**Rescue drone for beach lifeguards**

**Who needs it and why**
- Lifeguard stations, where a swimmer in trouble far out is minutes away by boat or board.
- A lifeguard flies the drone out, finds the swimmer on live video, drops a life jacket and hovers overhead as a marker.

**What it must do**
- Carry two self-inflating 150 N life jackets, each 0.45 kg with its 5 m line and packed as a roll 76 mm across and 276 mm long. Water starts the inflator, so spray must not reach it in flight.
- Drop either jacket on command. Its line stays on the drone until the pilot lets it go, and must part before it pulls 30 N.
- Fly for 25 minutes fully loaded.
- Work 800 m offshore in wind force 6 (14 m/s), with a live picture ahead and straight down.

**Safety**
- If one motor stops, it still comes home.
- If control is lost, its rotors stop and it descends slowly.
- If it ditches, it floats.

**Size and handling**
- Take-off mass at most 12 kg.
- Ready to fly, it fits on a 1.6 x 1.6 m platform under a 450 mm shelf.
- Batteries are changed on the beach by hand, without tools.

**Environment**
- Salt spray, sand, rain and summer sun; IP64.

**Business**
- 40 a year.
- Parts and outside work at most 8,000 euros each.
- The maker is a small drone workshop with two fitters. It can't lay up composites, and 40 a year won't pay for moulds.

## Design

**What the rescue asks of the airframe**

My mass budget is 9.95 kg. Adding up the pieces gives about 10.8 kg, an estimate until the first one is weighed, so I size with 10.8 kg, or 106 N. The cases are:
- full thrust: 47 N at each of four arms, 188 N in all
- parachute opening at 5 g: 530 N
- a line that snags: up to 30 N
- a hard landing, the whole drone on one leg at 3 g: 318 N

**1. Eight rotors on four arms**

Four single rotors are cheapest, but one stopped motor brings the drone down. Eight in a flat ring survive that. With the same 482 mm propellers, though, the ring is 1,646 mm wide even with the tips touching. Smaller propellers would just fit, but eight arms need eight hull seals and eight pods.

I stack the rotors in pairs on four arms. The axes stand 630 mm from the centre, so the width is 891 + 482 = 1,373 mm. The price is that each lower rotor works in the upper one's wash.

- Hover takes about 0.4 N m a rotor. The motor is rated for 0.5 and peaks at 0.7 N m.
- If one stops, the rotor of opposite hand on the opposite arm is idled. The other six carry 106 / 6 = 17.7 N each, at about 0.7 x 17.7 / 23.5 = 0.53 N m. That is just over the rating, so the drone flies home at once. The motor's maker has yet to confirm that it lasts the way, or a larger one is needed.
- At full thrust, √(188² − 106²) = 155 N is left sideways against the wind.

**2. Two battery packs**

Hover draws about 1,400 W, so 25 minutes takes 583 Wh. Two 22.2 V, 15 Ah packs hold 666 Wh; one would last about 18 minutes, even with the drone 1.5 kg lighter. They lie side by side over the frame. Each has its own fuse.

**3. A metal frame inside a nylon hull**

A carbon-laminate shell would be lighter, but it needs moulds and lay-up. I separate the jobs: a small frame carries the thrust, and a sintered nylon hull with a nominal 1.5 mm wall keeps the water out and holds the equipment.

- The frame is two 1.52 mm plates of 7075 aluminium, 34 mm apart. Each arm sits in two slit clamps 51 mm apart, with a shear web beside it.
- The arms are 30 x 28 mm carbon tube. At the outer clamp, 47 N x 0.548 m = 25.8 N m; over a section modulus of 639 mm³ that is 40 MPa. The hard landing is worse: 318 N x 0.229 m = 73 N m, or 114 MPa, and the outer clamp presses on the 1 mm wall with 73 / 0.051 + 318 = 1,750 N. That the tube bears both isn't shown: a clamped sample must be loaded, and if it fails, a sleeve goes inside. The same tube in aluminium would weigh 159 g instead of 91 g.
- The legs are 14 mm carbon tube, clamped to the arms, which take the landing loads to the frame.

**4. Jackets in closed tubes**

A jacket hung from an open hook is simplest, but spray would set off its inflator. Each jacket therefore lies in its own tube under the hull, split lengthwise at 37 degrees. The door hinges on the outer side and opens 55 degrees, so it hangs almost plumb beside the falling roll.

- A flat stainless bolt with two tongues holds the door in shear, without power. The catches carry about (0.18 N m of spring + 4.4 N x 0.040 m) / 0.090 m = 4 N. The servo pushes with 0.5 N m / 0.008 m = 62 N, but whether that frees a bolt crusted with salt and sand is to be tested.
- The line's ring hangs on a servo-drawn pin over the jacket. The ring opens by itself at 25 N. At a friction of 0.3, under the ring and in its guides, the pin then needs 2 x 0.3 x 25 = 15 N. That is over its rated 10 N, but within its 20 N peak.

**5. The camera behind a window**

A gimbal under the belly would see all round, but would need sealing against salt at every axis. Mine hangs inside the nose, behind a bent polycarbonate pane that runs under the chin.

- Three direct-drive motors give 0.02 N m each, 0.03 at peak. Roll needs most, an estimated 0.007 N m.
- Tilt runs from 30 degrees up to 90 down.
- Four silicone balls carry the gimbal at 15 Hz, so about 1 / (4² − 1) = 7% of the rotors' 60 Hz shake reaches the camera.

**6. A sealed hull that still sheds heat**

Floating needs a closed hull, so cooling holes are out.
- O-rings seal the arms, and a bung shuts each arm's bore.
- One fan sweeps the packs. Another blows the air through fins on an aluminium plate in the keel, and fins beneath the plate stand in the open air. The rotor discs start 630 − 241 = 389 mm out, so their wash misses the fins, whose size for a still hover has yet to be worked out. The radios share that plate, with their antennas below packs and frame.
- The barometer breathes through its own membrane and hose, because the hull's pressure lags.

**7. Stopping without the autopilot**

The upper and lower rotors' signals pass separate gates on the power board. The pilot's kill contact and the parachute's contact each shut both.

The pilot's kill comes in by the radio, and on a single 5 V supply it would fail with that supply. In the model it still does, so the radio must be made to draw on both. Two diodes and a shared fuse would be simplest, but a short in the radio could pull both supplies down before the fuse blew. Instead, each feed is to get a switch that limits it to 0.5 A and lets no current back; the radio needs 0.2 A. A short then takes at most 0.5 A of each supply's 2 A, and the autopilot and satellite receiver need only 0.7 A. The parachute's reserve charges from both supplies through two diodes, and one more such switch behind them is to hold a short there to 0.5 A too.

The parachute fires through the tail, rated for 12 kg. Its two legs lie in grooves under the cover's seam and hitch to the arms. One alone may take all 530 N at first, and the 2 mm line is good for 4 kN.

**8. Cables**

Each arm carries one harness to two speed controllers, plugged at both ends. Supply and signal leads run from the board in the open bay ahead of the frame. Servo and hook leads enter the tubes through split seals.

**Making 40 a year**
- Hull, cover, tail cap, pod shells, tube shells and doors: sintered nylon, painted. No moulds, and hooks, bosses and ribs come in one piece.
- Battery tray: sintered nylon, unpainted.
- Centre plates, webs, deck, motor plates and radio plate: laser-cut aluminium, anodised. Gimbal arms have one bend.
- Arm clamps, leg clamps and collars: milled from flat bar.
- Knob, cover post and propeller washers: turned.
- Window: cut and bent hot. Window and radio gaskets, arm bungs and bands: cut from sheet.
- Latch bolts: laser-cut stainless. Door springs: bent from stainless wire.
- Power board: 1.6 mm FR4.
- Bought: motors, controllers, propellers, carbon tubes, packs, camera, autopilot, radios, fans, servos, hooks, parachute and jackets.

**Assembly**
1. Set inserts, O-rings, switch, vents and keel fan in the hull.
2. Build the frame aside with its root bolts slack, lower it through the hatch and screw it down.
3. Slide in the arms. A screw tip in a hole of each sets its reach and angle. Tighten, draw in the harnesses and press in the bungs.
4. Fit legs, motors, controllers and pod shells.
5. Fit the parachute, lay its two legs in their grooves and hitch them to the arms. Fit siren, power board, avionics deck, radio plate, gimbal and window.
6. Fit tubes, jackets and doors.
7. Fit tray, packs and cover; propellers last.

For service, the packs and boards come out through the hatch and the radios through the keel.

**Check against the brief**
- Two jackets, dropped separately: met in layout; the drop is to be tested in wind.
- Jackets kept dry: to be tested. A lip behind the hinge gap turns spray to the drains.
- Line: it stays on if the jacket drops from under 5 m and floats before the line is taut. From higher, the jerk may open the ring, so the autopilot must limit the height. The pilot can release it, though near 25 N only at the pin's peak force; its ring is rated to open at 25 N, under 30. To be tested wet.
- 25 minutes: missed. 666 / 1,400 gives 28 minutes of still hover to empty, but under 23 if a fifth of the charge is kept in reserve. So the packs must grow to at least 583 / 0.8 = 729 Wh, and more for their own added weight and for wear; their room in the hull and the 12 kg have to be worked out again. To be tested in wind.
- 800 m and force 6: to be tested.
- Picture: ahead and straight down, met when level. Looking down, the window's rim starts to hide the view beyond about 20 degrees of roll, and with the nose raised the tilt stops short of plumb. The lean in force 6 must be worked out, and window and tilt range widened to suit.
- One motor stopped: thrust suffices, 6 x 23.5 = 141 N against 106; motor heat and control are to be tested.
- Slow descent: to be tested.
- Floating: the hull encloses an estimated 18.5 litres against 10.8 kg. To be tested; it isn't trimmed to float upright.
- IP64: to be tested. The motors stand open to spray, with sealed stainless bearings. Salt, sand and sun need tests of their own.
- 12 kg: open until the larger packs are chosen. With the present ones it is an estimated 10.8 kg, 0.85 kg over my own budget and 1.2 kg under the limit.
- 1.6 x 1.6 m: met, 1,373 mm with the blades in any position. 450 mm: met, 392 mm to the knob's top.
- Batteries by hand: met. One knob frees the cover; straps and plugs need no tool.
- 8,000 euros: not costed; a priced parts list must settle it. Printed shells, laser-cut sheet and bought drives serve it.

Two more weak spots remain. A hard landing on one leg may dent the tabs of that arm's web, which then needs a look; a thicker web or one of 7075 must cure that. On a hot beach, worn packs may reach their temperature limit and shorten a flight. A hot flight with old packs has to show at what wear they no longer last 25 minutes and must be retired. The radio's double feed has to be tested with either supply dead and with the radio shorted, and the parachute's with its lead shorted. The larger packs, their wear limit, the stronger webs, the wider window and tilt range, the limit on the drop's height, the radio's second feed and the 0.5 A switches aren't in the model that follows yet; those changes and the tests hold up its release.

design.py (build123d, millimetres) builds the pieces and their assembly, and ends with product, the parts list, where each made piece names the folder of its shop programs. Its other words: bodies: what moves as one, the first standing still; joins: how the copies of a body hold; joints: a tree, each at 0 in the pose drawn; stops: copies that meet at the end of a range; loops: pins that close a linkage; springs: their two ends; cables: drawn only; order: each copy with the way it comes from, and how far; show: about six seconds of the product at work; yearly: how many are made in a year; spec: the ratings, loads, sizes and flows of such a product; drives: what moves each axis; tools: tool points with their payload; balances: it walks, flies, swims or balances. Part 1 of 4:

FILE: design.py
"""The nose points to -y and the aircraft's left side to +x. Heights are measured from the plane of the arms."""

import math
from functools import cache

from build123d import *


# ---------------------------------------------------------------- airframe
ARM_Z = 271  # arms above the floor
ROTOR_R = 630  # centre to rotor axis
ARM_D, ARM_BORE = 30, 28
ARM_START, ARM_LENGTH = 26, 648
LEG_D, LEG_BORE, LEG_TOP, LEG_OFFSET = 14, 12, 24, 36
PLUG_HEAD = 2
# heading, leg from the centre, side on which the leg stands, side on which the root clamps are slit, sense of the upper rotor
ARMS = [(-45, 284, 1, 1, 1), (-135, 284, -1, -1, -1), (135, 311, -1, 1, 1), (45, 311, 1, -1, -1)]
ROOT_PIN, POD_PIN, PIN_HOLE = 40, 29, 3.1  # screw tips in holes of the arm set its reach and stand the rotors upright; from the centre and from the rotor
LEAD_IN = 0.8
SHEET, THICK_SHEET, MOTOR_SHEET = 1.52, 1.9, 2.28
M25_CLEAR, M3_CLEAR, M4_CLEAR, CLINCH_HOLE = 2.9, 3.4, 4.5, 4.2
INSERT_LENGTH = {3: 4, 4: 6}

# ---------------------------------------------------------------- hull and cover
# y, crown, keel, half width of the keel band, half width and height of the shoulder, half width of the crease, its drop
HULL_ROWS = [
    (-298, 11, -15, 46, 55, 2, 50, 1),
    (-293, 29, -34, 44, 66, 7, 56, 1),
    (-279, 42, -57, 40, 77, 11, 64, 2),
    (-240, 64, -84, 32, 94, 15, 72, 5),
    (-170, 86, -107, 28, 111, 15, 77, 7),
    (-90, 99, -117, 31, 119, 13, 78, 8),
    (0, 103, -118, 34, 121, 12, 78, 8),
    (90, 100, -114, 35, 116, 11, 76, 9),
    (170, 89, -100, 32, 103, 10, 70, 10),
    (230, 72, -75, 28, 85, 11, 61, 10),
    (272, 51, -40, 21, 60, 12, 46, 7),
    (292, 33, -12, 15, 35, 12, 28, 4),
    (298, 20, 4, 10, 17, 12, 13, 1),
]
HULL_WALL = 1.5
SEAM_TOP, SEAM_R, SEAM_GAP = 74, 1200, 1.5
COVER_ENDS = (-274, 282)
# corners of the gasket's land round the hatch (half width, y, radius)
HATCH = [(62, -271, 14), (81, -190, 300), (90, -50, 600), (88, 100, 600), (74, 205, 200), (47, 271, 30), (16, 278, 40)]
GASKET_LAND, GASKET_REBATE, HATCH_FLANGE = 6, 1.3, 4.5
GASKET_D, GASKET_INSET = 4, 2.5  # hollow sponge cord, squeezed 30% by about 50 N in all
GASKET_LOW = -SEAM_GAP / 2 - GASKET_REBATE  # the rebate's floor, from the middle of the seam
COVER_LIP, LIP_ENDS = 6, (-165, 60)
HOOKS, HOOK_X, HOOK_RAMP, HOOK_DROP, LUG_LENGTH = (-205, 160), (62, 68), 25, 6, 10  # the cover slides forward and down under four lugs
KNOB_Y, KNOB_SEAT, KNOB_D, KNOB_NECK, KNOB_FOOT, KNOB_H = 15, 105, 22, 11, 18, 16
KNOB_THREAD, KNOB_STEM, STUD_LENGTH, POST_INSERT = 6, 19, 25, (8, 10)  # the knob's stainless stud runs in a bronze insert, M8 x 1 outside
POST_D, POST_FOOT, POST_TOP, POST_DOWEL, POST_DOWEL_R = 12, (24, 3), 95, (3, 6), 9  # a dowel in its foot keeps the post from turning
KNOB_SPIGOT, KNOB_CONE, COVER_DRAW = (10, 2), (7.2, 3), 1.5  # the knob's cone draws the cover the last of its way home
RING_GROOVE = 1.55  # under a flat face, for 2 mm O-rings
GLAND, GLAND_WIDTH, GLAND_PLAY = 2.4, 4, 1  # in a bore, for 3 mm O-rings; the bore's play on the diameter
SLEEVE_D, SLEEVE_END = 37.4, 188
ARM_SEAL, SEAL_BOSS = 139, 39  # from the centre; diameter
# the window is an arc about a centre, then a flat under the chin
WINDOW_CENTRE, WINDOW_R, WINDOW_FROM, WINDOW_TO, WINDOW_FLAT = (-213, -2), 86, 22, -66, 40
WINDOW_TOP_HALF, WINDOW_END_HALF, WINDOW_SHEET, WINDOW_GASKET, WINDOW_SQUEEZE = 47, 29, 2, 3, 1  # the gasket is soft foam
WINDOW_EDGE, WINDOW_LAND, WINDOW_HOLE, WINDOW_STOP = 5, 2.5, 3.8, 6.4
WINDOW_RIM, CHIN_RIM, WINDOW_LOBE = 10, 4.5, 5.8  # the rim narrows toward the chin, through which the camera aims the drop, and swells round each screw
WINDOW_SCREW_ROWS = (5.5, 52, 98, 134, 166)  # along the pane from its top edge
# inside the hull
BULKHEADS, BULKHEAD, BULKHEAD_HOLES = (-98, 125), 2, [(72, 40, -18), (76, 44, -76)]
CABLE_WAY, CABLE_WAY_D, LEAD_SEAL = (48, -49), 20, 10
FRAME_SCREWS = [(x, y) for y in (BULKHEADS[0], BULKHEADS[1] - 8) for x in (-42, 42)]
# the power board lies in the open bay in front of the frame; its screws and sockets, from its centre
BOARD_AT, BOARD_SIZE, BOARD_THICK, BOARD_CORNER = (0, -146, -62), (134, 76), 1.6, 4
BOARD_SCREWS = [(side * x, y) for x, y in ((44, 29), (31, -11)) for side in (1, -1)]
OUTLETS, OUTLET_Y, OUTLET_PITCH, OUTLET_H, SIGNAL_Y, SOCKET_H = (28.5, -28.5, -9.5, 9.5), 29, 7.2, 16, 20, 6  # XT60 and JST GH, one of each for an arm
INLET, INLET_PITCH, INLET_H = (14, -8), 10.9, 20  # XT90, one for each pack, with plus inboard
SOCKETS = {"upper signals": (-56, 6), "lower signals": (56, 6), "first supply": (-42.5, -4), "second supply": (-42.5, -14), "payload": (-25.5, -33),
           "parachute": (-45.4, -33), "radio": (-58, -33), "gimbal": (23, -33), "siren": (44, -33), "video": (52, -33), "arming switch": (59.5, -33),
           "left servos": (57, 29), "right servos": (-57, 29), "left thermistor": (31, -20), "right thermistor": (-31, -20), "pack fan": (60, 21), "keel fan": (60, 14.5)}
SIREN_Y, SIREN_Z, SIREN_D, SIREN_MOUTH, SIREN_EARS = -146, -101, 40, 26, 52
CHUTE_D, CHUTE_Z, CHUTE_LENGTH, CHUTE_SEAL, CHUTE_SCREWS = 72, -24, 113, 206, [(-20, -14), (20, -14)]
CHUTE_LEAD_Z, CAP_FLANGE, CAP_CHANNEL = -36, 56, (8, 3)
# The bridle's two red legs leave the launcher over the tail cap, and lie in grooves under the cover's seam, from which the canopy tears them.
# They enter the hull through a rounded fairlead on each side, over the centre of mass, and fork to the arms
BRIDLE_D, BRIDLE_GROOVE, BRIDLE_DROP, BRIDLE_BED, BRIDLE_AT = 2, 2.4, 3, 0.4, 97
BRIDLE_Z, BRIDLE_TURN = CHUTE_Z + CHUTE_D / 2 - 1.8, 6  # over the cap, and its bend up the tail's tip
BRIDLE_TAIL = [(2, 297.7, 20), (2.5, 296.4, 24), (4, 294.6, 28.3), (7.5, 292, 32.7), (14, 289.3, 35.3), (24.5, 286.9, 36.2)]
FAIRLEAD_X, FAIRLEAD_Y, FAIRLEAD_R, SPLICE_Z = 93.8, 5, 10, 55
BRIDLE_RIB, RIB_FLANGE = [(78.3, -70), (78.3, 22), (86, 72)], 14  # it props each fairlead on the edges of the centre plates
PORT_D, PORT_WALL, PORTS = 12, 3, [(89, 165, 36), (80, 200, 36), (96, 130, 36)]  # arming switch, membrane vent and static port, M12 x 1
PORT_FLANGE, PORT_GROOVE = 18, (16, 1.15)  # each flange squeezes a 1.5 mm O-ring
DECK_Z, DECK_POSTS = 17, [(58, BULKHEADS[1], 55), (31, 207, 26)]  # x, y and length
DECK = [(64, 118), (64, 134), (44, 146), (44, 188), (37, 214), (14, 230)]
AUTOPILOT_Y, GNSS_Y = 164, 212
# The sealed hull's pressure lags and rises with its heat, so the barometer breathes through a hose from a membrane of its own
VENT_STEM, STATIC_HOSE, BARB_D, BARB_BORE, BARB_LENGTH, BAROMETER_AT = 10, 4, 2.6, 1.4, 6, (-17, 10)  # a 4 x 2 silicone hose; the barb's place on the autopilot's left end
AUTOPILOT, AUTOPILOT_PAD, AUTOPILOT_SOCKETS, RADIO_SOCKET = (84, 44, 14), 4, range(-33, 34, 11), -10
# both radios stand on a plate that is let into the keel: the wash cools it, and their antennas are below packs and frame
RADIO_PLATE_AT, RADIO_PLATE, RADIO_OPENING, RADIO_Y, VIDEO_Y = (0, 14, -109), (66, 186), (40, 162), 56, 6
RADIO_SCREWS = [(x, y) for x in (-28.5, 28.5) for y in (-81, -27, 27, 81)]
RADIO_GASKET, RADIO_GASKET_WIDTH, RADIO_REBATE = 3, 4, 2
# The packs' heat leaves the sealed hull by that plate too: one fan sweeps the packs, the other blows the air through fins on the plate,
# and fins under it stand in the wash, between the tubes
INNER_FINS, OUTER_FINS, INNER_FINS_Y, FIN_BASE = (36, 60, 45, 13, 0.5), (44, 160, 14, 11, 0.5), -49, 1.5  # width, length, height, fins, their thickness
FAN, FAN_THICK, FAN_BORE, FAN_PITCH = 60, 15, 57, 50
FAN_BOSS, FAN_PILOT, FAN_PEG = (7, 8), 2.3, (3, 6)  # each fan stands on two pegs, and has two screws at the top, where a driver has room
KEEL_FAN_AT, PACK_FAN_AT = (0, BULKHEADS[0] + BULKHEAD / 2, -72), (0, 110, 56)

# ---------------------------------------------------------------- clamps and centre frame
CLAMP_H, CLAMP_GAP, CLAMP_PITCH, CLAMP_CORNER, SLIT = 17, 1, 39, 1.5, 2
LEG_CLAMP = (50, 10)  # width, thickness
TUBE_CLAMP = (47, 6)
COLLAR_H, COLLAR_R, COLLAR_FOOT, COLLAR_EAR, COLLAR_FILLET = 9, 11, 11, (11, 35), 3.5
COLLAR_LEG, COLLAR_PINCH = LEG_OFFSET - CLAMP_H, 31
ROOT_CLAMPS = (31, 82)
WEB_PLAY, WEB_TAB, WEB_TAB_PITCH = 0.2, 8, 21
PLATE_TOP, MOTOR_Z = CLAMP_H + SHEET, CLAMP_H + MOTOR_SHEET
# half of each one's outline
UPPER_PLATE = [(50, -79), (78, -50), (78, 50), (50, 79)]
LOWER_PLATE = [(50, -104), *UPPER_PLATE, (50, 123.5)]
TRAY_SCREWS = [(0, -72), (0, 72)]
PACK, PACK_GAP, PACK_Z = (66, 190, 58), 14, 25
STRAP_Y, STRAP_WIDTH, STRAP_THICK, TRAY_FLOOR = 58, 16, 1.5, 2
TRAY_RAILS = (16, 96)  # under the packs' inner edges, between the straps: from the middle, and their length

# ---------------------------------------------------------------- pods, motors and propellers
POD_INNER, POD_OUTER, POD_INNER_HALF, POD_OUTER_HALF = -113, 85, 19, 15
POD_SIDE = [(-45, 52), (0, 62), (42, 56), (64, 45)]
POD_DECK, POD_TOP, TURRET_D, TURRET_BLEND, SPINE_HALF = 27, 48, 68, 20, 14
SPINE = [(-70, 39), (-26, POD_TOP), (26, POD_TOP), (58, 39.5)]
POD_WALL, POD_SEAM = 1.2, 0.3
POD_SCREWS = [(x, y) for x in (-56, 56) for y in (22, -22)]
POD_BOSS, POD_PILOT, POD_CLEAR, POD_COUNTERBORE = 8.4, 2.3, 3.6, 6.2  # for the 2.9 tapping screws
POD_SPIGOT, POD_SPIGOT_LEAD, POD_RECESS, POD_SLOT = (5.4, 1.2), 0.4, (5.8, 1.4), 6.6  # diameter and height, lead-in, diameter and depth, the far recess's length
POD_SADDLES = (-107, -45)
POD_DRAIN = (8, 10)  # a notch in the lower shell's rib: its width, and how far it reaches from the pod's bottom
VENT_HEADING, VENT_D = 55, 6
LOUVRE_R, LOUVRE_WIDTH, LOUVRE_ANGLES = (39, 54), 4, range(45, 136, 10)  # in the underside, beneath each controller
MOUNT_CLAMP, MOTOR_PCD = 36, 25
BUNG, BUNG_X, BUNG_SLIT = 5, 20, 0.3  # it shuts the arm inboard of the pod's pin holes
ESC, ESC_Y, ESC_SCREWS, ESC_SOCKET = (52, 22, 10), 38, 40, 3.5
BELL_D, BELL_TOP, SEAT_D, PROP_SEAT, SPINDLE_D, SPINDLE_END = 54, 31, 24, 42.5, 6, 68.5  # heights above the motor's base
BEARINGS, BEARING_SEAT, DRIVE_PINS = (2, 17), 14.99, 17  # for two 696 bearings
JOURNAL_D, JOURNAL_LEAD = 5.98, 0.3  # the shaft slides through both inner rings
HUB_D, HUB_H = 24, 4
WASHER_D, WASHER_TOP_D, WASHER_H, WASHER_RIM, WASHER_BORE = 18, 12, 4, 1.5, 6.2
# radius, chord, pitch angle, thickness, rise
BLADE = [(8, 16, 0, 3.4, 0), (16, 17, 3, 3.4, 0.2), (30, 24, 17, 3.4, 2.5), (50, 36, 23, 3.4, 5), (80, 44, 18, 3.4, 5), (120, 41, 12.5, 3, 4.5),
         (160, 34, 9.5, 2.5, 4), (195, 27, 8, 2, 3.5), (220, 19, 7, 1.6, 3), (234, 12, 6.5, 1.3, 3), (241, 5, 6, 1, 3)]
PROP_HEADINGS = [(80, -35), (-35, 85), (-35, 30), (-35, -35)]

# ---------------------------------------------------------------- gimbal
CAMERA_AT, PAN_Y = (0, -240, -41), -235  # low in the nose, close behind the pane
CAMERA, CAMERA_SHIFT = (34, 36, 40), -5  # its body lies off the lenses' line, away from the tilt motor
LENSES, LENS_OUT = [(-8, 22), (12, 13)], 5  # zoom and wide angle, both for daylight: height and diameter
GIMBAL_MOTOR_D, GIMBAL_MOTOR_H, GIMBAL_PCD, GIMBAL_BORE, GIMBAL_SHAFT_BORE = 28, 14, 19, 9, 5
ARM_WIDTH, BEND_R = 28, 2
CRADLE_X, ROLL_Y, PAN_Z, CAMERA_SCREWS = 15, 32, 37, 20  # inner faces of the three arms, from the camera's centre
# four hollow balls of 0.6 N/mm carry the gimbal's 0.27 kg at 15 Hz: 7% of the rotors' 60 Hz gets through, and 2% of the blades' 120 Hz
DAMPER_D, DAMPER_H, DAMPER_NECK, DAMPER_FLANGE, DAMPER_PITCH = 14, 12, 7.5, (11, 1.5), (100, 50)
GIMBAL_CONTROLLER, GIMBAL_CONTROLLER_X, GIMBAL_SOCKETS = (28, 28, 9), 31, (-6, 6)
TILT_FACE = CRADLE_X + THICK_SHEET + GIMBAL_MOTOR_H
ROLL_FACE = ROLL_Y + THICK_SHEET + GIMBAL_MOTOR_H
GIMBAL_PLATE_Z = CAMERA_AT[2] + PAN_Z + THICK_SHEET + GIMBAL_MOTOR_H
SHELF_X, SHELF_Z = 42, GIMBAL_PLATE_Z - DAMPER_H

# ---------------------------------------------------------------- jacket tubes: x lies in the split, toward the hinge; z points to the hull
TUBE_X, TUBE_Z, TUBE_R, TUBE_SPLIT = 115, -97, 50.5, 37
TUBE_NOSE, TUBE_NOSE_R, TUBE_SHOULDER, TUBE_TAIL = -252, 15, -150, 220
TUBE_WALL, SADDLE_R, TUBE_SCREWS, TUBE_SEAT, LEAD_Y = 1.3, 53, (-70, 20, 110), 47.5, -112
HINGE_GAP, LATCH_GAP = 3.4, 0.4
TUBE_PAD, DRAIN_D, DRAINS = 18, 5, (-108, -97, 177, 190)  # on both sides of each cross wall
DRIP_X, DRIP_THICK, DRIP_DROP, DRIP_ENDS = 45.3, 1.2, 6, (-100, 143)
BAND_Y, BAND_WIDTH, BAND_THICK, BAND_ANGLE = 198, 6, 2, 174
HINGE_X, HINGES, HINGE_PIN, HINGE_LENGTH, KNUCKLE_D = 50, (-126, 169), 3, 50, 7
DOOR_OPEN = 55  # the jacket falls clear, and the door swings out short of the front leg
HOOP_BORE, HOOP_END = 89, -12  # the ribs behind the shell's knuckles run over its roof
SPRING_WIRE, SPRING_R, SPRING_COILS, SPRING_PITCH, SPRING_LEG, SPRING_LEAN, SPRING_Y = 1, 2.7, 20, 1.4, 14, 35, 5.75
SERVO_AT, SERVO_EARS, CRANK_R, CRANK_SWING, CRANK_PIN = (-32, -140, 15), (-27, 12), 8, 80, 2.5
BOLT_X, BOLT_LOW, BOLT_H, BOLT_HEAD, BOLT_SPINE, BOLT_GUIDE = -40, 3, 5, (10, 12), 15, 40
CATCHES, EYE_WIDTH, LUG_WIDTH, LUG_GAP, TONGUE_TIP = (-113, 206), 4.5, 5, 0.8, 6.2  # one at each end of the jacket
JACKET_D, JACKET_FROM, JACKET_LENGTH = 76, -98, 276
# The tether's ring hangs on the pin of a release hook, plumb over the jacket; heights are over the tube's axis
HOOK_CASE, HOOK_ENDS, HOOK_PIN_D, HOOK_PIN_Z, HOOK_TRAVEL, HOOK_THROAT = (14, 34.5, 46.5), (-36, 8), 3, 38.5, 8, 4
HOOK_EARS, HOOK_SEAT, HOOK_LEAD_Z, LEAD_CLIPS = (-41, 13), 40, 45, (-115, -70)
FORK_Y = SERVO_AT[1] + CRANK_R * math.sin(math.radians(CRANK_SWING / 2))

LOW = (Align.CENTER, Align.CENTER, Align.MIN)
HIGH = (Align.CENTER, Align.CENTER, Align.MAX)
FLIP = Rot(180, 0, 0)


def polar(radius, angle):
    return radius * math.cos(math.radians(angle)), radius * math.sin(math.radians(angle))


def block(x0, x1, y0, y1, z0, z1):
    return Solid.make_box(x1 - x0, y1 - y0, z1 - z0, Plane((x0, y0, z0)))


def rod(diameter, start, way, length):
    return Solid.make_cylinder(diameter / 2, length, Plane(start, z_dir=way))


def prism_along_y(corners, y0, y1):
    return Solid.extrude(Face(Wire.make_polygon([(x, y0, z) for x, z in corners])), (0, y1 - y0, 0))


def mirrored(half):
    """A closed outline from its +x half."""
    return [*half, *((-p[0], *p[1:]) for p in reversed(half))]


def rounded_outline(corners):
    """A face through corners (x, y, radius)."""
    with BuildSketch() as sketch:
        Polygon(*[c[:2] for c in corners], align=None)
        for x, y, radius in corners:
            if radius:
                fillet(sketch.vertices().sort_by_distance((x, y, 0))[0], radius)
    return sketch.sketch


# ================================================================ hull
def faired_rows(count=27):
    """The hull's rows at even steps round its side view."""
    at = [math.acos(-row[0] / (HULL_ROWS[-1][0] + 1)) for row in HULL_ROWS]
    steps = [b - a for a, b in zip(at, at[1:])]
    rates = [[(v - u) / h for u, v in zip(a, b)] for a, b, h in zip(HULL_ROWS, HULL_ROWS[1:], steps)]
    slopes = [rates[0], *([(p * k + q * h) / (h + k) for p, q in zip(a, b)] for a, b, h, k in zip(rates, rates[1:], steps, steps[1:])), rates[-1]]
    rows = []
    for i in range(count):
        s = at[0] + (at[-1] - at[0]) * i / (count - 1)
        k = min(sum(a <= s for a in at), len(steps)) - 1
        t, h = (s - at[k]) / steps[k], steps[k]
        row = [(1 + 2 * t) * (1 - t) ** 2 * a + t * (1 - t) ** 2 * h * p + t * t * (3 - 2 * t) * b + t * t * (t - 1) * h * q
               for a, b, p, q in zip(HULL_ROWS[k], HULL_ROWS[k + 1], slopes[k], slopes[k + 1])]
        rows.append((-(HULL_ROWS[-1][0] + 1) * math.cos(s), *row[1:]))
    return rows


def hull_section(row, inset):
    """Keel band, bilge, shoulder, flank, crease and crown at one station."""
    y, top, keel, band, wide, shoulder_z, crease_x, drop = row
    _, most_top, most_keel, _, most_wide, *_ = HULL_ROWS[len(HULL_ROWS) // 2]
    middle = (most_top + most_keel) / 2

    def point(x, z):
        return Vector(x * (1 - inset / most_wide), y * (1 - inset / HULL_ROWS[-1][0]), middle + (z - middle) * (1 - inset / (most_top - middle)))

    def toward(a, b, share):
        return a + (b - a) * share

    chine, shoulder, crease = point(band, keel), point(wide, shoulder_z), point(crease_x, top - drop)
    low, high = toward(chine, point(wide, keel), 0.52), toward(shoulder, point(wide, keel), 0.52)
    flank = point(wide + 0.3 * (crease_x - wide), (shoulder_z + top - drop) / 2)
    crown = point(0, top + 1.15 * drop)
    a, b, c, d = toward(shoulder, high, 0.1), toward(shoulder, flank, 0.15), toward(crease, flank, 0.12), toward(crease, crown, 0.07)
    side = [(chine, low, high, a), (a, shoulder, b), (b, flank, c), (c, crease, d)]
    other = [[Vector(-p.X, p.Y, p.Z) for p in reversed(curve)] for curve in reversed(side)]
    curves = [*side, (d, crown, other[0][0]), *other, (other[-1][-1], chine)]
    return Wire([Edge.make_bezier(*curve) for curve in curves])


@cache
def hull_body(inset=0):
    return Solid.make_loft([hull_section(row, inset) for row in faired_rows()])


def under_seam(height):
    """All that lies under the cover's seam, raised by height."""
    return rod(2 * (SEAM_R + height), (-200, 0, SEAM_TOP - SEAM_R), (1, 0, 0), 400)


@cache
def hatch_outline(inset):
    outline = rounded_outline(mirrored(HATCH)).face()
    return Face(outline.outer_wire().offset_2d(-inset)) if inset else outline


def hatch_prism(inset):
    return Solid.extrude(Pos(0, 0, 28) * hatch_outline(inset), (0, 0, 100))


def seam_z(y):
    return SEAM_TOP - SEAM_R + math.sqrt(SEAM_R ** 2 - y ** 2)


def ramp(hook, aft, under=0):
    """(y, z) on the underside of a lug, which rises aft the way that the cover comes off."""
    return hook + aft, seam_z(hook) - HOOK_DROP + aft * math.tan(math.radians(HOOK_RAMP)) - under


def both_sides(corners, x0, x1):
    """A side view (y, z), extruded between two half widths on the left and on the right."""
    return [Solid.extrude(Face(Wire.make_polygon([(side * x0, y, z) for y, z in corners])), (side * (x1 - x0), 0, 0)) for side in (1, -1)]


def hook_lugs():
    return [lug for y in HOOKS for lug in both_sides([ramp(y, -LUG_LENGTH), ramp(y, 0), *((a, seam_z(a) - 3) for a in (y, y - LUG_LENGTH))], HOOK_X[0] - 0.5, 120)]


WINDOW_ARC = WINDOW_R * math.radians(WINDOW_FROM - WINDOW_TO)
WINDOW_LENGTH = WINDOW_ARC + WINDOW_FLAT


def window_point(along, depth=0):
    """(y, z) at a distance along the pane from its top edge and a depth under its outer face, and the outward way there."""
    angle = WINDOW_FROM - math.degrees(min(along, WINDOW_ARC) / WINDOW_R)
    out, up = polar(1, angle)
    flat = max(along - WINDOW_ARC, 0)
    return (WINDOW_CENTRE[0] - (WINDOW_R - depth) * out - flat * up, WINDOW_CENTRE[1] + (WINDOW_R - depth) * up - flat * out), (-out, up)


def window_half(along, depth=0, top_rim=0, chin_rim=0):
    top, end, here = (window_point(*place)[0][1] for place in ((0, 0), (WINDOW_LENGTH, 0), (along, depth)))
    share = (top - here) / (top - end)
    return (WINDOW_TOP_HALF - top_rim) * (1 - share) + (WINDOW_END_HALF - chin_rim) * share


def window_slab(outer, inner, grow=0, chin=None):
    """The pane's shape between two depths, grown all round, or by another amount beside the chin."""
    start, end = -grow, WINDOW_LENGTH + grow
    top, bottom = window_point(0)[0][1], window_point(WINDOW_LENGTH)[0][1]
    top_half, end_half = WINDOW_TOP_HALF + grow, WINDOW_END_HALF + (grow if chin is None else chin)
    taper = (top_half - end_half) / (top - bottom)
    with BuildPart() as slab:
        with BuildSketch(Plane.YZ):
            with BuildLine():
                for depth in (outer, inner):
                    ThreePointArc(*[window_point(s, depth)[0] for s in (start, WINDOW_ARC / 2, WINDOW_ARC)])
                    Line(window_point(WINDOW_ARC, depth)[0], window_point(end, depth)[0])
                for s in (start, end):
                    Line(window_point(s, outer)[0], window_point(s, inner)[0])
            make_face()
        extrude(amount=70, both=True)
        with BuildSketch(Plane.XZ):
            Polygon(*mirrored([(end_half - 20 * taper, bottom - 20), (top_half + 20 * taper, top + 20)]), align=None)
        extrude(amount=320, mode=Mode.INTERSECT)
    return slab.part


WINDOW_SCREWS = [(0, WINDOW_SCREW_ROWS[0])] + [(side * (window_half(s) - WINDOW_EDGE), s) for s in WINDOW_SCREW_ROWS for side in (1, -1)]
WINDOW_SEAT, WINDOW_BOSS = WINDOW_SHEET + WINDOW_GASKET - WINDOW_SQUEEZE, WINDOW_SHEET + 0.05


def window_places(depth):
    return [Plane((x, *window_point(s, depth)[0]), x_dir=(1, 0, 0), z_dir=(0, *window_point(s)[1])).location for x, s in WINDOW_SCREWS]


def window_opening():
    with BuildPart() as opening:
        add(window_slab(0, 14, -WINDOW_RIM, -CHIN_RIM))
        with Locations(window_places(0)):
            Cylinder(WINDOW_LOBE, 32, mode=Mode.SUBTRACT)
    return opening.part


FAIRLEAD_Z = seam_z(FAIRLEAD_Y) - BRIDLE_DROP - FAIRLEAD_R  # where the leg runs straight down


@cache
def bridle_way(side):
    """A leg's centre line along the skin, from the tail's tip to its fairlead."""
    points = [(BRIDLE_TAIL[0][0], BRIDLE_TAIL[0][1], BRIDLE_Z + BRIDLE_TURN), *BRIDLE_TAIL]
    for row in reversed(faired_rows(53)):
        if 3 * FAIRLEAD_R < row[0] < BRIDLE_TAIL[-1][1] - 1:
            level = Plane.XY.offset(seam_z(row[0]) - BRIDLE_DROP)
            points.append(max(tuple(vertex) for vertex in hull_section(row, BRIDLE_BED).intersect(level).vertices()))
    points.append((FAIRLEAD_X, FAIRLEAD_Y + FAIRLEAD_R, FAIRLEAD_Z + FAIRLEAD_R))
    return Edge.make_spline([Vector(side * x, y, z) for x, y, z in points], tangents=[(0, 0, 1), (0, -1, 0)], scale=False)


def bridle_groove(side):
    way = bridle_way(side)
    with BuildPart() as groove:
        with BuildSketch(Plane(way @ 0, z_dir=way % 0)):
            Circle(BRIDLE_GROOVE / 2)
        sweep(path=way)
    return groove.part


def fairlead(side):
    """A slot that flares fore and aft, so that the leg bends on a radius however the aircraft swings."""
    radius = FAIRLEAD_R - BRIDLE_GROOVE / 2
    with BuildPart() as slot:
        with BuildSketch(Plane.YZ.offset(side * FAIRLEAD_X)):
            with Locations((FAIRLEAD_Y, FAIRLEAD_Z)):
                Rectangle(2 * FAIRLEAD_R + 1, 2 * FAIRLEAD_R, align=(Align.CENTER, Align.MIN))
                with GridLocations(2 * FAIRLEAD_R, 0, 2, 1):
                    Circle(radius, mode=Mode.SUBTRACT)
                Rectangle(BRIDLE_GROOVE, 2 * (FAIRLEAD_Z - SPLICE_Z))
        extrude(amount=BRIDLE_GROOVE / 2 + 0.1, both=True)
    return slot.part


def bridle_rib(side):
    """A tee from the saddle up to the fairlead's boss, with a window for the splice."""
    edge = [(side * x, z) for x, z in BRIDLE_RIB]
    with BuildPart() as rib:
        add(prism_along_y([*edge, *((side * 130, z) for _, z in edge[::-2])], FAIRLEAD_Y - 1, FAIRLEAD_Y + 1))
        for x, z, diameter in ((FAIRLEAD_X, SPLICE_Z - 2, 12), (99, 10, 22), (97, -22, 18)):
            add(rod(diameter, (side * x, FAIRLEAD_Y - 2, z), (0, 1, 0), 4), mode=Mode.SUBTRACT)
        add(prism_along_y([*edge, *((x + side * 2, z) for x, z in reversed(edge))], FAIRLEAD_Y - RIB_FLANGE / 2, FAIRLEAD_Y + RIB_FLANGE / 2))
        with Locations((side * (FAIRLEAD_X + 2), FAIRLEAD_Y, FAIRLEAD_Z - 2)):
            Box(12, 2 * FAIRLEAD_R + 4, FAIRLEAD_R + 2, align=LOW)
    return rib.part


def tube_frame(side):
    return Pos(side * TUBE_X, 0, TUBE_Z) * Rot(0, -side * TUBE_SPLIT, 0)


def saddles(radius):
    return [rod(2 * radius, (side * TUBE_X, -300, TUBE_Z), (0, 1, 0), 600) for side in (1, -1)]


# where the inserts sit: z = 0 is the face that they are set in
FRAME_PLACES = [Pos(x, y, -PLATE_TOP) for x, y in FRAME_SCREWS]
BOARD_PLACES = [Pos(BOARD_AT) * Pos(x, y) for x, y in BOARD_SCREWS]
DECK_PLACES = [Pos(side * x, y, DECK_Z) for x, y, _ in DECK_POSTS for side in (1, -1)]
SIREN_PLACES = [Pos(side * SIREN_EARS / 2, SIREN_Y, SIREN_Z) for side in (1, -1)]
SADDLE_PLACES = [tube_frame(side) * Pos(0, y, SADDLE_R) * FLIP for side in (1, -1) for y in TUBE_SCREWS]
LEAD_PLACES = [tube_frame(side) * Pos(0, LEAD_Y, SADDLE_R) for side in (1, -1)]
RADIO_PLACES = [Pos(RADIO_PLATE_AT) * Pos(x, y) * FLIP for x, y in RADIO_SCREWS]
PORT_PLACES = [Pos(at) * Rot(0, 90, 0) for at in PORTS]
CHUTE_START = BULKHEADS[1] + BULKHEAD / 2
DAMPER_PLACES = [Pos(i * DAMPER_PITCH[0] / 2, PAN_Y + j * DAMPER_PITCH[1] / 2, SHELF_Z) for i in (1, -1) for j in (1, -1)]
KEEL_FAN, PACK_FAN = (Pos(at) * Rot(-90, 0, 0) for at in (KEEL_FAN_AT, PACK_FAN_AT))  # z points aft from the face that it lies on
FAN_PEGS, FAN_SCREWS = ([Pos(i * FAN_PITCH / 2, j * FAN_PITCH / 2) for i in (1, -1)] for j in (1, -1))


def gland(shaft, centre, way):
    """The groove in a bore for an O-ring that seals on a shaft."""
    return rod(shaft + 2 * GLAND, Vector(centre) - Vector(way) * GLAND_WIDTH / 2, way, GLAND_WIDTH)


def grown(size, by, radius):
    """A rounded rectangle with a margin all round."""
    with BuildSketch() as outline:
        RectangleRounded(size[0] + 2 * by, size[1] + 2 * by, radius + by)
    return outline.sketch


def hull_fittings():
    """Saddle walls, sleeves, bulkheads, bosses and shelves, running on past the skin."""
    with BuildPart() as fittings:
        add(window_slab(-3, WINDOW_SEAT + WINDOW_LAND, 2))
        with Locations(window_places(WINDOW_SEAT)):
            Cylinder(4.5, INSERT_LENGTH[3] + 0.4, align=HIGH)
        add(saddles(SADDLE_R + HULL_WALL))
        add([rod(SEAL_BOSS, polar(ARM_SEAL - 6, heading), polar(1, heading), 75) for heading, *_ in ARMS])
        # bulkheads, open in the middle for the cables
        for y, (width, high, z) in zip(BULKHEADS, BULKHEAD_HOLES):
            with BuildSketch(Plane.XZ.offset(-y)):
                with Locations((0, -PLATE_TOP)):
                    Rectangle(260, 110, align=(Align.CENTER, Align.MAX))
                with Locations((0, z)):
                    RectangleRounded(width, high, 14, mode=Mode.SUBTRACT)
            extrude(amount=BULKHEAD / 2, both=True)
        add([rod(CABLE_WAY_D, (side * CABLE_WAY[0], BULKHEADS[0] - 2, CABLE_WAY[1]), (0, 1, 0), 4) for side in (1, -1)], mode=Mode.SUBTRACT)
        with Locations(KEEL_FAN):
            Cylinder(FAN_BORE / 2, 3 * BULKHEAD, mode=Mode.SUBTRACT)
            with Locations(FAN_PEGS):
                Cylinder(FAN_PEG[0] / 2, FAN_PEG[1], align=LOW)
            with Locations(FAN_SCREWS):
                Cylinder(FAN_BOSS[0] / 2, FAN_BOSS[1], align=HIGH)
                Cylinder(FAN_PILOT / 2, FAN_BOSS[1], align=HIGH, mode=Mode.SUBTRACT)
        with Locations(FRAME_PLACES):
            Cylinder(5.5, 14, align=HIGH)
        add([block(x - 4, x + 4, y, BULKHEADS[1], -PLATE_TOP - 14, -PLATE_TOP) for x, y in FRAME_SCREWS[2:]])
        with Locations(BOARD_PLACES, SIREN_PLACES):
            Cylinder(4, 55, align=HIGH)
        add([rod(8, (side * x, y, DECK_Z), (0, 0, -1), length) for x, y, length in DECK_POSTS for side in (1, -1)])
        # the lugs for the cover's hooks, each on a gusset
        add(hook_lugs())
        for y in HOOKS:
            top, inner = seam_z(y) - HOOK_DROP - 1, HOOK_X[1] + 1.5
            add([prism_along_y([(side * inner, top), (side * 120, top), (side * 120, top - 50)], y - LUG_LENGTH + 0.5, y - LUG_LENGTH + 3) for side in (1, -1)])
        with Locations(SADDLE_PLACES):
            Cylinder(5.5, 11, align=HIGH)
        with Locations(LEAD_PLACES):
            Cylinder(LEAD_SEAL / 2 + 2.5, 5, align=LOW)
        with Locations((0, SIREN_Y, SIREN_Z)):
            Cylinder(SIREN_D / 2 - 1, 18, align=HIGH)
        # two ribbed shelves carry the gimbal
        with Locations([(side * (SHELF_X + 35), PAN_Y, SHELF_Z) for side in (1, -1)]):
            Box(70, DAMPER_PITCH[1] + DAMPER_D + 2, THICK_SHEET, align=HIGH)
            with GridLocations(0, DAMPER_PITCH[1] - DAMPER_D - 2, 1, 2):
                Box(70, 2, 8, align=HIGH)
        with Locations(DAMPER_PLACES):
            Cylinder(DAMPER_NECK / 2, 3 * THICK_SHEET, mode=Mode.SUBTRACT)
        # the bridle's ribs, and what backs its grooves in the tail's tip
        add([bridle_rib(side) for side in (1, -1)])
        add(prism_along_y(mirrored([(7, BRIDLE_Z), (9, 26), (22, 33), (22, 45)]), BRIDLE_TAIL[-1][1] - 1, 300))
        # the parachute's sleeve, and the boss for its seal
        add([rod(CHUTE_D + 4.4, (0, CHUTE_SEAL, CHUTE_Z), (0, 1, 0), 110), rod(CHUTE_D + 8, (0, CHUTE_SEAL - 5, CHUTE_Z), (0, 1, 0), 10)])
        # the seat of the radio plate
        extrude(Pos(RADIO_PLATE_AT) * Pos(0, 0, RADIO_REBATE + HULL_WALL) * grown(RADIO_PLATE, HULL_WALL + 0.5, 5), amount=-20)
        with Locations([place * Pos(0, 0, -RADIO_REBATE) for place in RADIO_PLACES]):
            Cylinder(4, 5.5, align=HIGH)
        with Locations([place * Pos(0, 0, -PORT_WALL) for place in PORT_PLACES]):
            Cylinder(PORT_FLANGE / 2 + 2.5, 30, align=LOW)
    return fittings.part


def hull_openings():
    """All that passes through the hull, and the pockets for its heat-set inserts."""
    with BuildPart() as openings:
        add(hatch_prism(GASKET_LAND + 0.5) - under_seam(-8) - hook_lugs())
        add(hatch_prism(-0.4) - under_seam(GASKET_LOW))
        for heading, *_ in ARMS:
            out, bore = polar(1, heading), ARM_D + GLAND_PLAY
            add([rod(bore, polar(ARM_SEAL - 10, heading), out, 85), gland(ARM_D, polar(ARM_SEAL, heading), out)])
            if heading > 0:
                add(Solid.make_cone(bore / 2, bore / 2 + 2 * LEAD_IN, 2 * LEAD_IN, Plane(polar(SLEEVE_END - LEAD_IN, heading), z_dir=out)))
        add([window_slab(-6, WINDOW_SEAT, 0.4), window_opening()])
        with Locations(window_places(WINDOW_BOSS)):  # the screws draw the pane onto these stops
            Cylinder(WINDOW_STOP / 2, 3, align=HIGH, mode=Mode.SUBTRACT)
        with Locations(window_places(WINDOW_BOSS)):
            Cylinder(2, 2 * (INSERT_LENGTH[3] + 1))
        with Locations(BOARD_PLACES, SIREN_PLACES, DECK_PLACES, RADIO_PLACES):
            Cylinder(2, 2 * (INSERT_LENGTH[3] + 2))
        with Locations(FRAME_PLACES, SADDLE_PLACES):
            Cylinder(2.5, 2 * (INSERT_LENGTH[4] + 2.5))
        with Locations(LEAD_PLACES):
            Cylinder(LEAD_SEAL / 2, 16)
        # the siren's mouth and the groove for its O-ring
        with Locations((0, SIREN_Y, SIREN_Z)):
            Cylinder(SIREN_MOUTH / 2, 40)
        with BuildSketch(Plane((0, SIREN_Y, SIREN_Z + 1))):
            Circle(17.4)
            Circle(14.6, mode=Mode.SUBTRACT)
        extrude(amount=-1 - RING_GROOVE)
        # the radio plate's recess, its gasket's rebate and the opening
        for outline, top in ((grown(RADIO_PLATE, 0.5, 5), 0), (grown(RADIO_OPENING, RADIO_GASKET_WIDTH + 1, 5), RADIO_REBATE), (grown(RADIO_OPENING, 0, 5), 10)):
            extrude(Pos(RADIO_PLATE_AT) * Pos(0, 0, top) * outline, amount=-25)
        add([rod(CHUTE_D + GLAND_PLAY, (0, CHUTE_SEAL - 6, CHUTE_Z), (0, 1, 0), 110), gland(CHUTE_D, (0, CHUTE_SEAL, CHUTE_Z), (0, 1, 0))])
        add([rod(M4_CLEAR, (x, CHUTE_START - 4, CHUTE_Z + z), (0, 1, 0), 6) for x, z in CHUTE_SCREWS])
        add(rod(10, (0, CHUTE_START - 4, CHUTE_LEAD_Z), (0, 1, 0), 6))
        # the sleeve's lip is rounded where the bridle turns up the tail
        with BuildSketch(Plane.YZ):
            with Locations((BRIDLE_TAIL[0][1] - BRIDLE_TURN, BRIDLE_Z + BRIDLE_TURN)):
                Rectangle(2 * BRIDLE_TURN, BRIDLE_TURN, align=(Align.MIN, Align.MAX))
                Circle(BRIDLE_TURN - BRIDLE_GROOVE / 2, mode=Mode.SUBTRACT)
        extrude(amount=CAP_CHANNEL[0] / 2, both=True)
        with Locations(PORT_PLACES):
            Cylinder(PORT_FLANGE / 2 + 0.5, 25, align=LOW)
            Cylinder(PORT_GROOVE[0] / 2, PORT_GROOVE[1], align=HIGH)
            Cylinder(PORT_D / 2 + 0.15, 14)
    return openings.part


def make_hull():
    room = (hull_body(HULL_WALL) & under_seam(-SEAM_GAP / 2 - HATCH_FLANGE)) - hull_fittings()
    with BuildPart() as hull:
        add(hull_body() & under_seam(-SEAM_GAP / 2))
        add(saddles(SADDLE_R), mode=Mode.SUBTRACT)
        # the rear arms leave through sleeves
        add([rod(SLEEVE_D, polar(ARM_SEAL, heading), polar(1, heading), SLEEVE_END - ARM_SEAL) for heading, *_ in ARMS if heading > 0])
        add(room, mode=Mode.SUBTRACT)
        add(hull_openings(), mode=Mode.SUBTRACT)
        for side in (1, -1):
            add(bridle_groove(side), mode=Mode.SUBTRACT)
            add(fairlead(side), mode=Mode.SUBTRACT)
    return hull.part


def make_cover():
    lip = GASKET_LAND + 1.1
    with BuildPart() as cover:
        add(hull_body())
        add(under_seam(SEAM_GAP / 2), mode=Mode.SUBTRACT)
        add(block(-130, 130, *COVER_ENDS, 0, 120), mode=Mode.INTERSECT)
        add(hull_body(HULL_WALL - 0.1) - under_seam(SEAM_GAP / 2 + 2), mode=Mode.SUBTRACT)
        # a lip on each side drops into the hatch and locates the cover
        add((hatch_prism(lip) & block(-130, 130, *LIP_ENDS, 0, 120) & under_seam(SEAM_GAP / 2 + 0.8)) - under_seam(-COVER_LIP))
        add(hatch_prism(lip + 1.4) & under_seam(SEAM_GAP / 2 + 2.2), mode=Mode.SUBTRACT)
        # four hooks hold the ends down on the gasket; the knob keeps them from sliding back
        for y in HOOKS:
            side_view = [(1.5, 35), (30, 35), (9, 0), (9, -8), (-2, -14), (-8, -14)]
            for hook in both_sides([ramp(y, -8, 0.1), ramp(y, 1.5, 0.1), *((y + a, seam_z(y) + z) for a, z in side_view)], *HOOK_X):
                add(hook & hull_body(HULL_WALL / 2))
        # the knob's boss: its slot lets the stem find the post before the cover is home, and its bore takes the cone and the spigot
        with Locations((0, KNOB_Y, POST_TOP)):
            Cylinder(KNOB_FOOT / 2 + 0.5, KNOB_SEAT - POST_TOP, align=LOW)
        with BuildSketch(Plane((0, KNOB_Y - COVER_DRAW / 2, POST_TOP))):
            SlotCenterToCenter(COVER_DRAW, KNOB_THREAD + 0.5, rotation=90)
        extrude(amount=KNOB_SEAT - POST_TOP, mode=Mode.SUBTRACT)
        with Locations((0, KNOB_Y, KNOB_SEAT)):
            Cylinder(KNOB_SPIGOT[0] / 2 + 0.25, KNOB_SPIGOT[1] + KNOB_CONE[1] + 1, align=HIGH, mode=Mode.SUBTRACT)
            Cylinder(KNOB_SPIGOT[0] / 2 + 3, RING_GROOVE, align=HIGH, mode=Mode.SUBTRACT)
    return cover.part


def make_hatch_gasket():
    """Drawn at its free diameter, without the bore that makes it soft"""
    middle = under_seam(GASKET_LOW + GASKET_D / 2).faces().filter_by(GeomType.CYLINDER)[0]
    half = middle & (hatch_prism(GASKET_INSET) & block(0, 130, -300, 300, 0, 120))
    path = Wire(half.edges().sort_by(Axis.X)[1:])
    with BuildPart() as gasket:
        with BuildSketch(Plane(path @ 0, z_dir=path % 0)):
            Circle(GASKET_D / 2)
        sweep(path=path)
        mirror(about=Plane.YZ)
    return gasket.part


def make_window():
    with BuildPart() as window:
        add(window_slab(0, WINDOW_SHEET))
        with Locations(window_places(0)):
            Cylinder(WINDOW_HOLE / 2, 8, mode=Mode.SUBTRACT)
    return window.part


def make_window_gasket():
    with BuildPart() as gasket:
        add(window_slab(WINDOW_SHEET, WINDOW_SHEET + WINDOW_GASKET))
        add(window_opening(), mode=Mode.SUBTRACT)
        with Locations(window_places(0)):
            Cylinder(WINDOW_STOP / 2 + 0.1, 14, mode=Mode.SUBTRACT)
    return gasket.part


def make_tail_cap():
    """A fairing on the launcher's lid, with which it leaves; it runs clear of the sleeve, and the bridle lies in an open channel along its top."""
    axis, start, (wide, deep) = (0, 1, 0), CHUTE_START + CHUTE_LENGTH, CAP_CHANNEL
    channel, backing = (block(-wide / 2 - wall, wide / 2 + wall, start - 1, 310, CHUTE_Z + CHUTE_D / 2 - deep - wall, 20) for wall in (0, HULL_WALL))
    with BuildPart() as cap:
        add(rod(CHUTE_D, (0, start, CHUTE_Z), axis, 70))
        add(hull_body(), mode=Mode.INTERSECT)
        add((rod(CHUTE_D - 2 * HULL_WALL, (0, start + HULL_WALL, CHUTE_Z), axis, 70) & hull_body(HULL_WALL)) - backing, mode=Mode.SUBTRACT)
        add(channel, mode=Mode.SUBTRACT)
        add(rod(CAP_FLANGE, (0, start - 1, CHUTE_Z), axis, HULL_WALL + 2), mode=Mode.SUBTRACT)
    return cap.part


KNOB_OUTLINE = [(KNOB_D / 2 - 1, KNOB_H), (KNOB_D / 2, KNOB_H - 1), (KNOB_D / 2, KNOB_H - 4.5), (KNOB_NECK / 2, 5), (KNOB_NECK / 2, 4.5), (KNOB_FOOT / 2, 1), (KNOB_FOOT / 2, 0)]
KNOB_END = KNOB_SPIGOT[1] + KNOB_CONE[1]

KNOB_SHANK = [(KNOB_SPIGOT[0] / 2, 0), (KNOB_SPIGOT[0] / 2, -KNOB_SPIGOT[1]), (KNOB_CONE[0] / 2, -KNOB_END)]
KNOB_HOLE = (KNOB_THREAD, 1, 13, 5.0, 16)  # thread, pitch, its depth, tap drill, its depth


def tapped_hole(thread, pitch, depth, drill, drill_depth):
    """Downward from z = 0."""
    with BuildPart() as hole:
        Cylinder(thread / 2, depth, align=HIGH)
        Cylinder(drill / 2, drill_depth, align=HIGH)
    return hole.part


def make_knob():
    with BuildPart() as knob:
        with BuildSketch(Plane.XZ):
            Polygon((0, KNOB_H), *KNOB_OUTLINE, *KNOB_SHANK, (0, -KNOB_END), align=None)
        revolve(axis=Axis.Z)
        add(Pos(0, 0, -KNOB_END) * FLIP * tapped_hole(*KNOB_HOLE), mode=Mode.SUBTRACT)
    return knob.part


POST_LENGTH = POST_TOP - PLATE_TOP
POST_OUTLINE = [(POST_D / 2 - 0.5, POST_LENGTH), (POST_D / 2, POST_LENGTH - 0.5), (POST_D / 2, POST_FOOT[1] + 1), (POST_D / 2 + 1, POST_FOOT[1]),
                (POST_FOOT[0] / 2 - 0.5, POST_FOOT[1]), (POST_FOOT[0] / 2, POST_FOOT[1] - 0.5)]
POST_HOLES, POST_REAMED = [(POST_INSERT[0], 1, 12, 7.0, 15), (4, 0.7, 10, 3.3, 13)], POST_DOWEL[0] - 0.03  # top and bottom; the dowel's hole


def make_cover_post():
    with BuildPart() as post:
        with BuildSketch(Plane.XZ):
            Polygon((0, POST_LENGTH), *POST_OUTLINE, (POST_FOOT[0] / 2, 0.5), (POST_FOOT[0] / 2 - 0.5, 0), (0, 0), align=None)
        revolve(axis=Axis.Z)
        add([end * tapped_hole(*hole) for end, hole in zip((Pos(0, 0, POST_LENGTH), FLIP), POST_HOLES)], mode=Mode.SUBTRACT)
        with Locations((0, -POST_DOWEL_R)):
            Hole(POST_REAMED / 2)
    return post.part


# ================================================================ arms, legs and centre frame
def carbon_tube(outside, bore, length):
    with BuildPart() as tube:
        Cylinder(outside / 2, length, align=LOW)
        Hole(bore / 2)
    return tube.part


def make_arm():
    """y is up. The chamfers lead it through the hull's O-ring and into the clamps."""
    with BuildPart() as arm:
        add(carbon_tube(ARM_D, ARM_BORE, ARM_LENGTH))
        chamfer(arm.edges().filter_by(GeomType.CIRCLE).sort_by(SortBy.RADIUS)[-2:], 0.6)
        for radius, side in ((ROOT_PIN, 1), (ROTOR_R + POD_PIN, 1), (ROTOR_R + POD_PIN, -1)):
            add(rod(PIN_HOLE, (0, 0, radius - ARM_START), (0, side, 0), ARM_D), mode=Mode.SUBTRACT)
    return arm.part


def make_leg():
    return carbon_tube(LEG_D, LEG_BORE, ARM_Z + LEG_TOP - PLUG_HEAD)


def make_leg_plug():
    with BuildPart() as plug:
        Cylinder(LEG_D / 2, PLUG_HEAD, align=LOW)
        chamfer(plug.edges().sort_by(Axis.Z)[-1], 0.6)
        Cylinder(LEG_BORE / 2 - 0.3, 11, align=HIGH)
        with Locations([(0, 0, z) for z in (-2, -5, -8)]):  # barbs
            Cone(LEG_BORE / 2 - 0.3, LEG_BORE / 2 + 0.4, 2.5, align=HIGH)
    return plug.part


def leg_clamp_outline():
    """One half; the tube's axis is z, and the back faces +y."""
    with BuildSketch() as outline:
        with Locations((0, (CLAMP_H + CLAMP_GAP / 2) / 2)):
            RectangleRounded(LEG_CLAMP[0], CLAMP_H - CLAMP_GAP / 2, CLAMP_CORNER)
        Circle(ARM_D / 2, mode=Mode.SUBTRACT)
    return outline.sketch


def tube_clamp_outline():
    with BuildSketch() as outline:
        RectangleRounded(TUBE_CLAMP[0], 2 * CLAMP_H, CLAMP_CORNER)
        Circle(ARM_D / 2, mode=Mode.SUBTRACT)
    return outline.sketch


def drilled_clamp(outline, thickness):
    with BuildPart() as clamp:
        extrude(outline, amount=thickness / 2, both=True)
        with Locations(Plane.XZ):
            with GridLocations(CLAMP_PITCH, 0, 2, 1):
                Hole(M3_CLEAR / 2)
    return clamp.part


def make_leg_clamp():
    return drilled_clamp(leg_clamp_outline(), LEG_CLAMP[1])


def make_tube_clamp():
    with BuildPart() as clamp:
        add(drilled_clamp(tube_clamp_outline(), TUBE_CLAMP[1]))
        Box(TUBE_CLAMP[0], SLIT, 2 * TUBE_CLAMP[1], align=(Align.MIN, Align.CENTER, Align.CENTER), mode=Mode.SUBTRACT)
    return clamp.part


def collar_outline():
    """Its base lies on y = 0, against the backs of two clamps."""
    end, foot, ear = (CLAMP_PITCH + LEG_CLAMP[1]) / 2, (CLAMP_PITCH - LEG_CLAMP[1]) / 2, COLLAR_EAR[0] / 2
    half = [(end, 0, 1), (end, COLLAR_FOOT, 2), (foot, COLLAR_FOOT, 5), (COLLAR_R, COLLAR_LEG + 4, 9), (ear, COLLAR_LEG + 7.5, COLLAR_FILLET), (ear, COLLAR_EAR[1], 1.5)]
    return rounded_outline(mirrored(half))


COLLAR_TAP, COLLAR_DRILL = 7.5, 9


def make_leg_collar():
    with BuildPart() as collar:
        extrude(collar_outline(), amount=COLLAR_H / 2, both=True)
        with Locations((0, COLLAR_LEG)):
            Hole(LEG_D / 2)
        add(block(-SLIT / 2, SLIT / 2, COLLAR_LEG, COLLAR_EAR[1] + 1, -COLLAR_H, COLLAR_H), mode=Mode.SUBTRACT)
        with Locations(Plane.XZ):
            with GridLocations(CLAMP_PITCH, 0, 2, 1):
                Cylinder(1.5, COLLAR_TAP, align=HIGH, mode=Mode.SUBTRACT)
                Cylinder(1.25, COLLAR_DRILL, align=HIGH, mode=Mode.SUBTRACT)
        # pinch screw: clearance in one ear, M3 in the other
        add(rod(M3_CLEAR, (0, COLLAR_PINCH, 0), (1, 0, 0), 7), mode=Mode.SUBTRACT)
        add(rod(3, (0, COLLAR_PINCH, 0), (-1, 0, 0), 7), mode=Mode.SUBTRACT)
    return collar.part


ROOT_BOLTS = [Rot(0, 0, arm[0]) * Pos(along, side * CLAMP_PITCH / 2) for arm in ARMS for along in ROOT_CLAMPS for side in (1, -1)]
WEBS = [Rot(0, 0, arm[0]) * Pos(sum(ROOT_CLAMPS) / 2, -arm[3] * CLAMP_PITCH / 2) for arm in ARMS]
ROOT_PINS = [polar(ROOT_PIN, arm[0]) for arm in ARMS]


def arm_web_outline():
    """Tabbed into both plates, it carries the shear of an arm's moment; it stands on the clamps' closed side, and leaves their slits free to shut."""
    with BuildSketch() as web:
        RectangleRounded(ROOT_CLAMPS[1] - ROOT_CLAMPS[0] - TUBE_CLAMP[1] - 2 * WEB_PLAY, 2 * CLAMP_H - WEB_PLAY, 1)
        with GridLocations(WEB_TAB_PITCH, 0, 2, 1):
            RectangleRounded(WEB_TAB, 2 * PLATE_TOP - WEB_PLAY, 0.5)
        Circle(10, mode=Mode.SUBTRACT)
    return web.sketch


def make_arm_web():
    with BuildPart() as web:
        extrude(arm_web_outline(), amount=THICK_SHEET / 2, both=True)
    return web.part


def plate_outline(half, bolt_hole):
    """A centre plate with the clamps' bolt holes, the webs' slots, and a window between each two arms."""
    with BuildSketch() as plate:
        add(rounded_outline(mirrored([(x, y, 5) for x, y in half])))
        with Locations(ROOT_BOLTS):
            Circle(bolt_hole / 2, mode=Mode.SUBTRACT)
        with Locations(WEBS):
            with GridLocations(WEB_TAB_PITCH, 0, 2, 1):
                Rectangle(WEB_TAB + WEB_PLAY, THICK_SHEET + 2 * WEB_PLAY, mode=Mode.SUBTRACT)
        with PolarLocations(0, 4):
            add(rounded_outline([(40, 0, 5), (65, -25, 4), (65, 25, 4)]), mode=Mode.SUBTRACT)
        with PolarLocations((ROOT_PIN + ROOT_CLAMPS[1]) / 2, 4, 45):
            RectangleRounded(26, 18, 6, mode=Mode.SUBTRACT)
    return plate.sketch


def upper_plate_outline():
    with BuildSketch() as plate:
        add(plate_outline(UPPER_PLATE, M3_CLEAR))
        with Locations(TRAY_SCREWS, ROOT_PINS):
            Circle(CLINCH_HOLE / 2, mode=Mode.SUBTRACT)
        with Locations((0, KNOB_Y)):
            Circle(M4_CLEAR / 2, mode=Mode.SUBTRACT)
        with Locations((0, KNOB_Y - POST_DOWEL_R)):
            Circle(POST_DOWEL[0] / 2 + 0.1, mode=Mode.SUBTRACT)
    return plate.sketch


def lower_plate_outline():
    with BuildSketch() as plate:
        add(plate_outline(LOWER_PLATE, CLINCH_HOLE))
        Circle(24, mode=Mode.SUBTRACT)
        with Locations(FRAME_SCREWS):
            Circle(M4_CLEAR / 2, mode=Mode.SUBTRACT)
        with Locations((0, 90)):  # for the air, and a key for the parachute's screws
            RectangleRounded(50, 28, 6, mode=Mode.SUBTRACT)
    return plate.sketch


def make_upper_plate():
    with BuildPart() as plate:
        extrude(upper_plate_outline(), amount=SHEET, dir=(0, 0, 1))
    return plate.part


def make_lower_plate():
    with BuildPart() as plate:
        extrude(lower_plate_outline(), amount=SHEET, dir=(0, 0, 1))
    return plate.part


PACK_X = (PACK[0] + PACK_GAP) / 2
TRAY_HALF = PACK_GAP / 2 + PACK[0]


def make_battery_tray():
    """z = 0 is the face that the packs lie on."""
    drop = PACK_Z - PLATE_TOP
    with BuildPart() as tray:
        with BuildSketch():
            RectangleRounded(2 * TRAY_HALF, PACK[1] + 6, 2)
            with GridLocations(2 * PACK_X, 60, 2, 3):
                RectangleRounded(42, 42, 8, mode=Mode.SUBTRACT)
        extrude(amount=-TRAY_FLOOR)
        # end stops, and ribs between the packs
        with GridLocations(2 * PACK_X, PACK[1] + 3, 2, 2):
            Box(PACK[0] - 8, 2, 12, align=LOW)
        with GridLocations(PACK_GAP - 2, 90, 2, 2):
            Box(1.5, 36, 8, align=LOW)
        # feet
        with Locations(TRAY_SCREWS):
            Cylinder(5, drop, align=HIGH)
            Hole(M3_CLEAR / 2)
        with GridLocations(2 * TRAY_HALF - 6, 0, 2, 1):
            Box(3, 70, drop, align=HIGH)
        with GridLocations(2 * TRAY_RAILS[0], 0, 2, 1):
            Box(3, TRAY_RAILS[1], drop, align=HIGH)
        with GridLocations(110, 60, 2, 2):
            Box(12, 3, drop, align=HIGH)
        with Locations((0, KNOB_Y)):
            Hole(POST_D / 2 + 0.5)
        # a bracket on two gussets holds the fan behind the packs
        back, centre = PACK_FAN_AT[1], PACK_FAN_AT[2] - PACK_Z
        half, front = FAN / 2 + 3, PACK[1] / 2 + 0.5
        add(block(-half, half, back - 2, back, -TRAY_FLOOR, centre + half))
        add(block(-half, half, front, back, -TRAY_FLOOR, 0))
        add(both_sides([(front, 0), (back, 0), (back, centre + FAN_PITCH / 2), (front, 12)], half - 2, half))
        with Locations(Pos(0, 0, -PACK_Z) * PACK_FAN):
            Cylinder(FAN_BORE / 2, 6, mode=Mode.SUBTRACT)
            with Locations(FAN_PEGS):
                Cylinder(FAN_PEG[0] / 2, FAN_PEG[1], align=LOW)
            with Locations(FAN_SCREWS):
                Cylinder(FAN_BOSS[0] / 2, FAN_BOSS[1], align=HIGH)
                Cylinder(FAN_PILOT / 2, FAN_BOSS[1], align=HIGH, mode=Mode.SUBTRACT)
    return tray.part


def make_battery():
    with BuildPart() as pack:
        Box(*PACK, align=LOW)
        fillet(pack.edges().filter_by(Axis.Y), 3)
        with Locations((0, -PACK[1] / 2, PACK[2] / 2)):  # where its leads come out
            Box(22, 12, 11)
    return pack.part


def make_battery_strap():
    high = PACK[2] + TRAY_FLOOR
    with BuildPart() as strap:
        with BuildSketch(Plane.XZ):
            with Locations((0, high / 2 - TRAY_FLOOR)):
                RectangleRounded(2 * (TRAY_HALF + STRAP_THICK), high + 2 * STRAP_THICK, 3)
                Rectangle(2 * TRAY_HALF, high, mode=Mode.SUBTRACT)
        extrude(amount=STRAP_WIDTH / 2, both=True)
        with Locations((PACK_X, 0, PACK[2] + STRAP_THICK)):  # buckle
            Box(12, STRAP_WIDTH + 4, 2.5, align=LOW)
    return strap.part


# ================================================================ pods: x runs outward along the arm, z is the rotor axis
def pod_plan(inset):
    with BuildSketch() as plan:
        with BuildLine():
            for side in (1, -1):
                points = [(x, side * y) for x, y in POD_SIDE]
                straight = Line((POD_INNER, side * POD_INNER_HALF), points[0])
                Spline(*points, (POD_OUTER, side * POD_OUTER_HALF), tangents=[straight % 1, (0.35, -side)])
            Line((POD_INNER, POD_INNER_HALF), (POD_INNER, -POD_INNER_HALF))
            Line((POD_OUTER, POD_OUTER_HALF), (POD_OUTER, -POD_OUTER_HALF))
        make_face()
    face = plan.sketch.face()
    return Face(face.outer_wire().offset_2d(-inset)) if inset else face
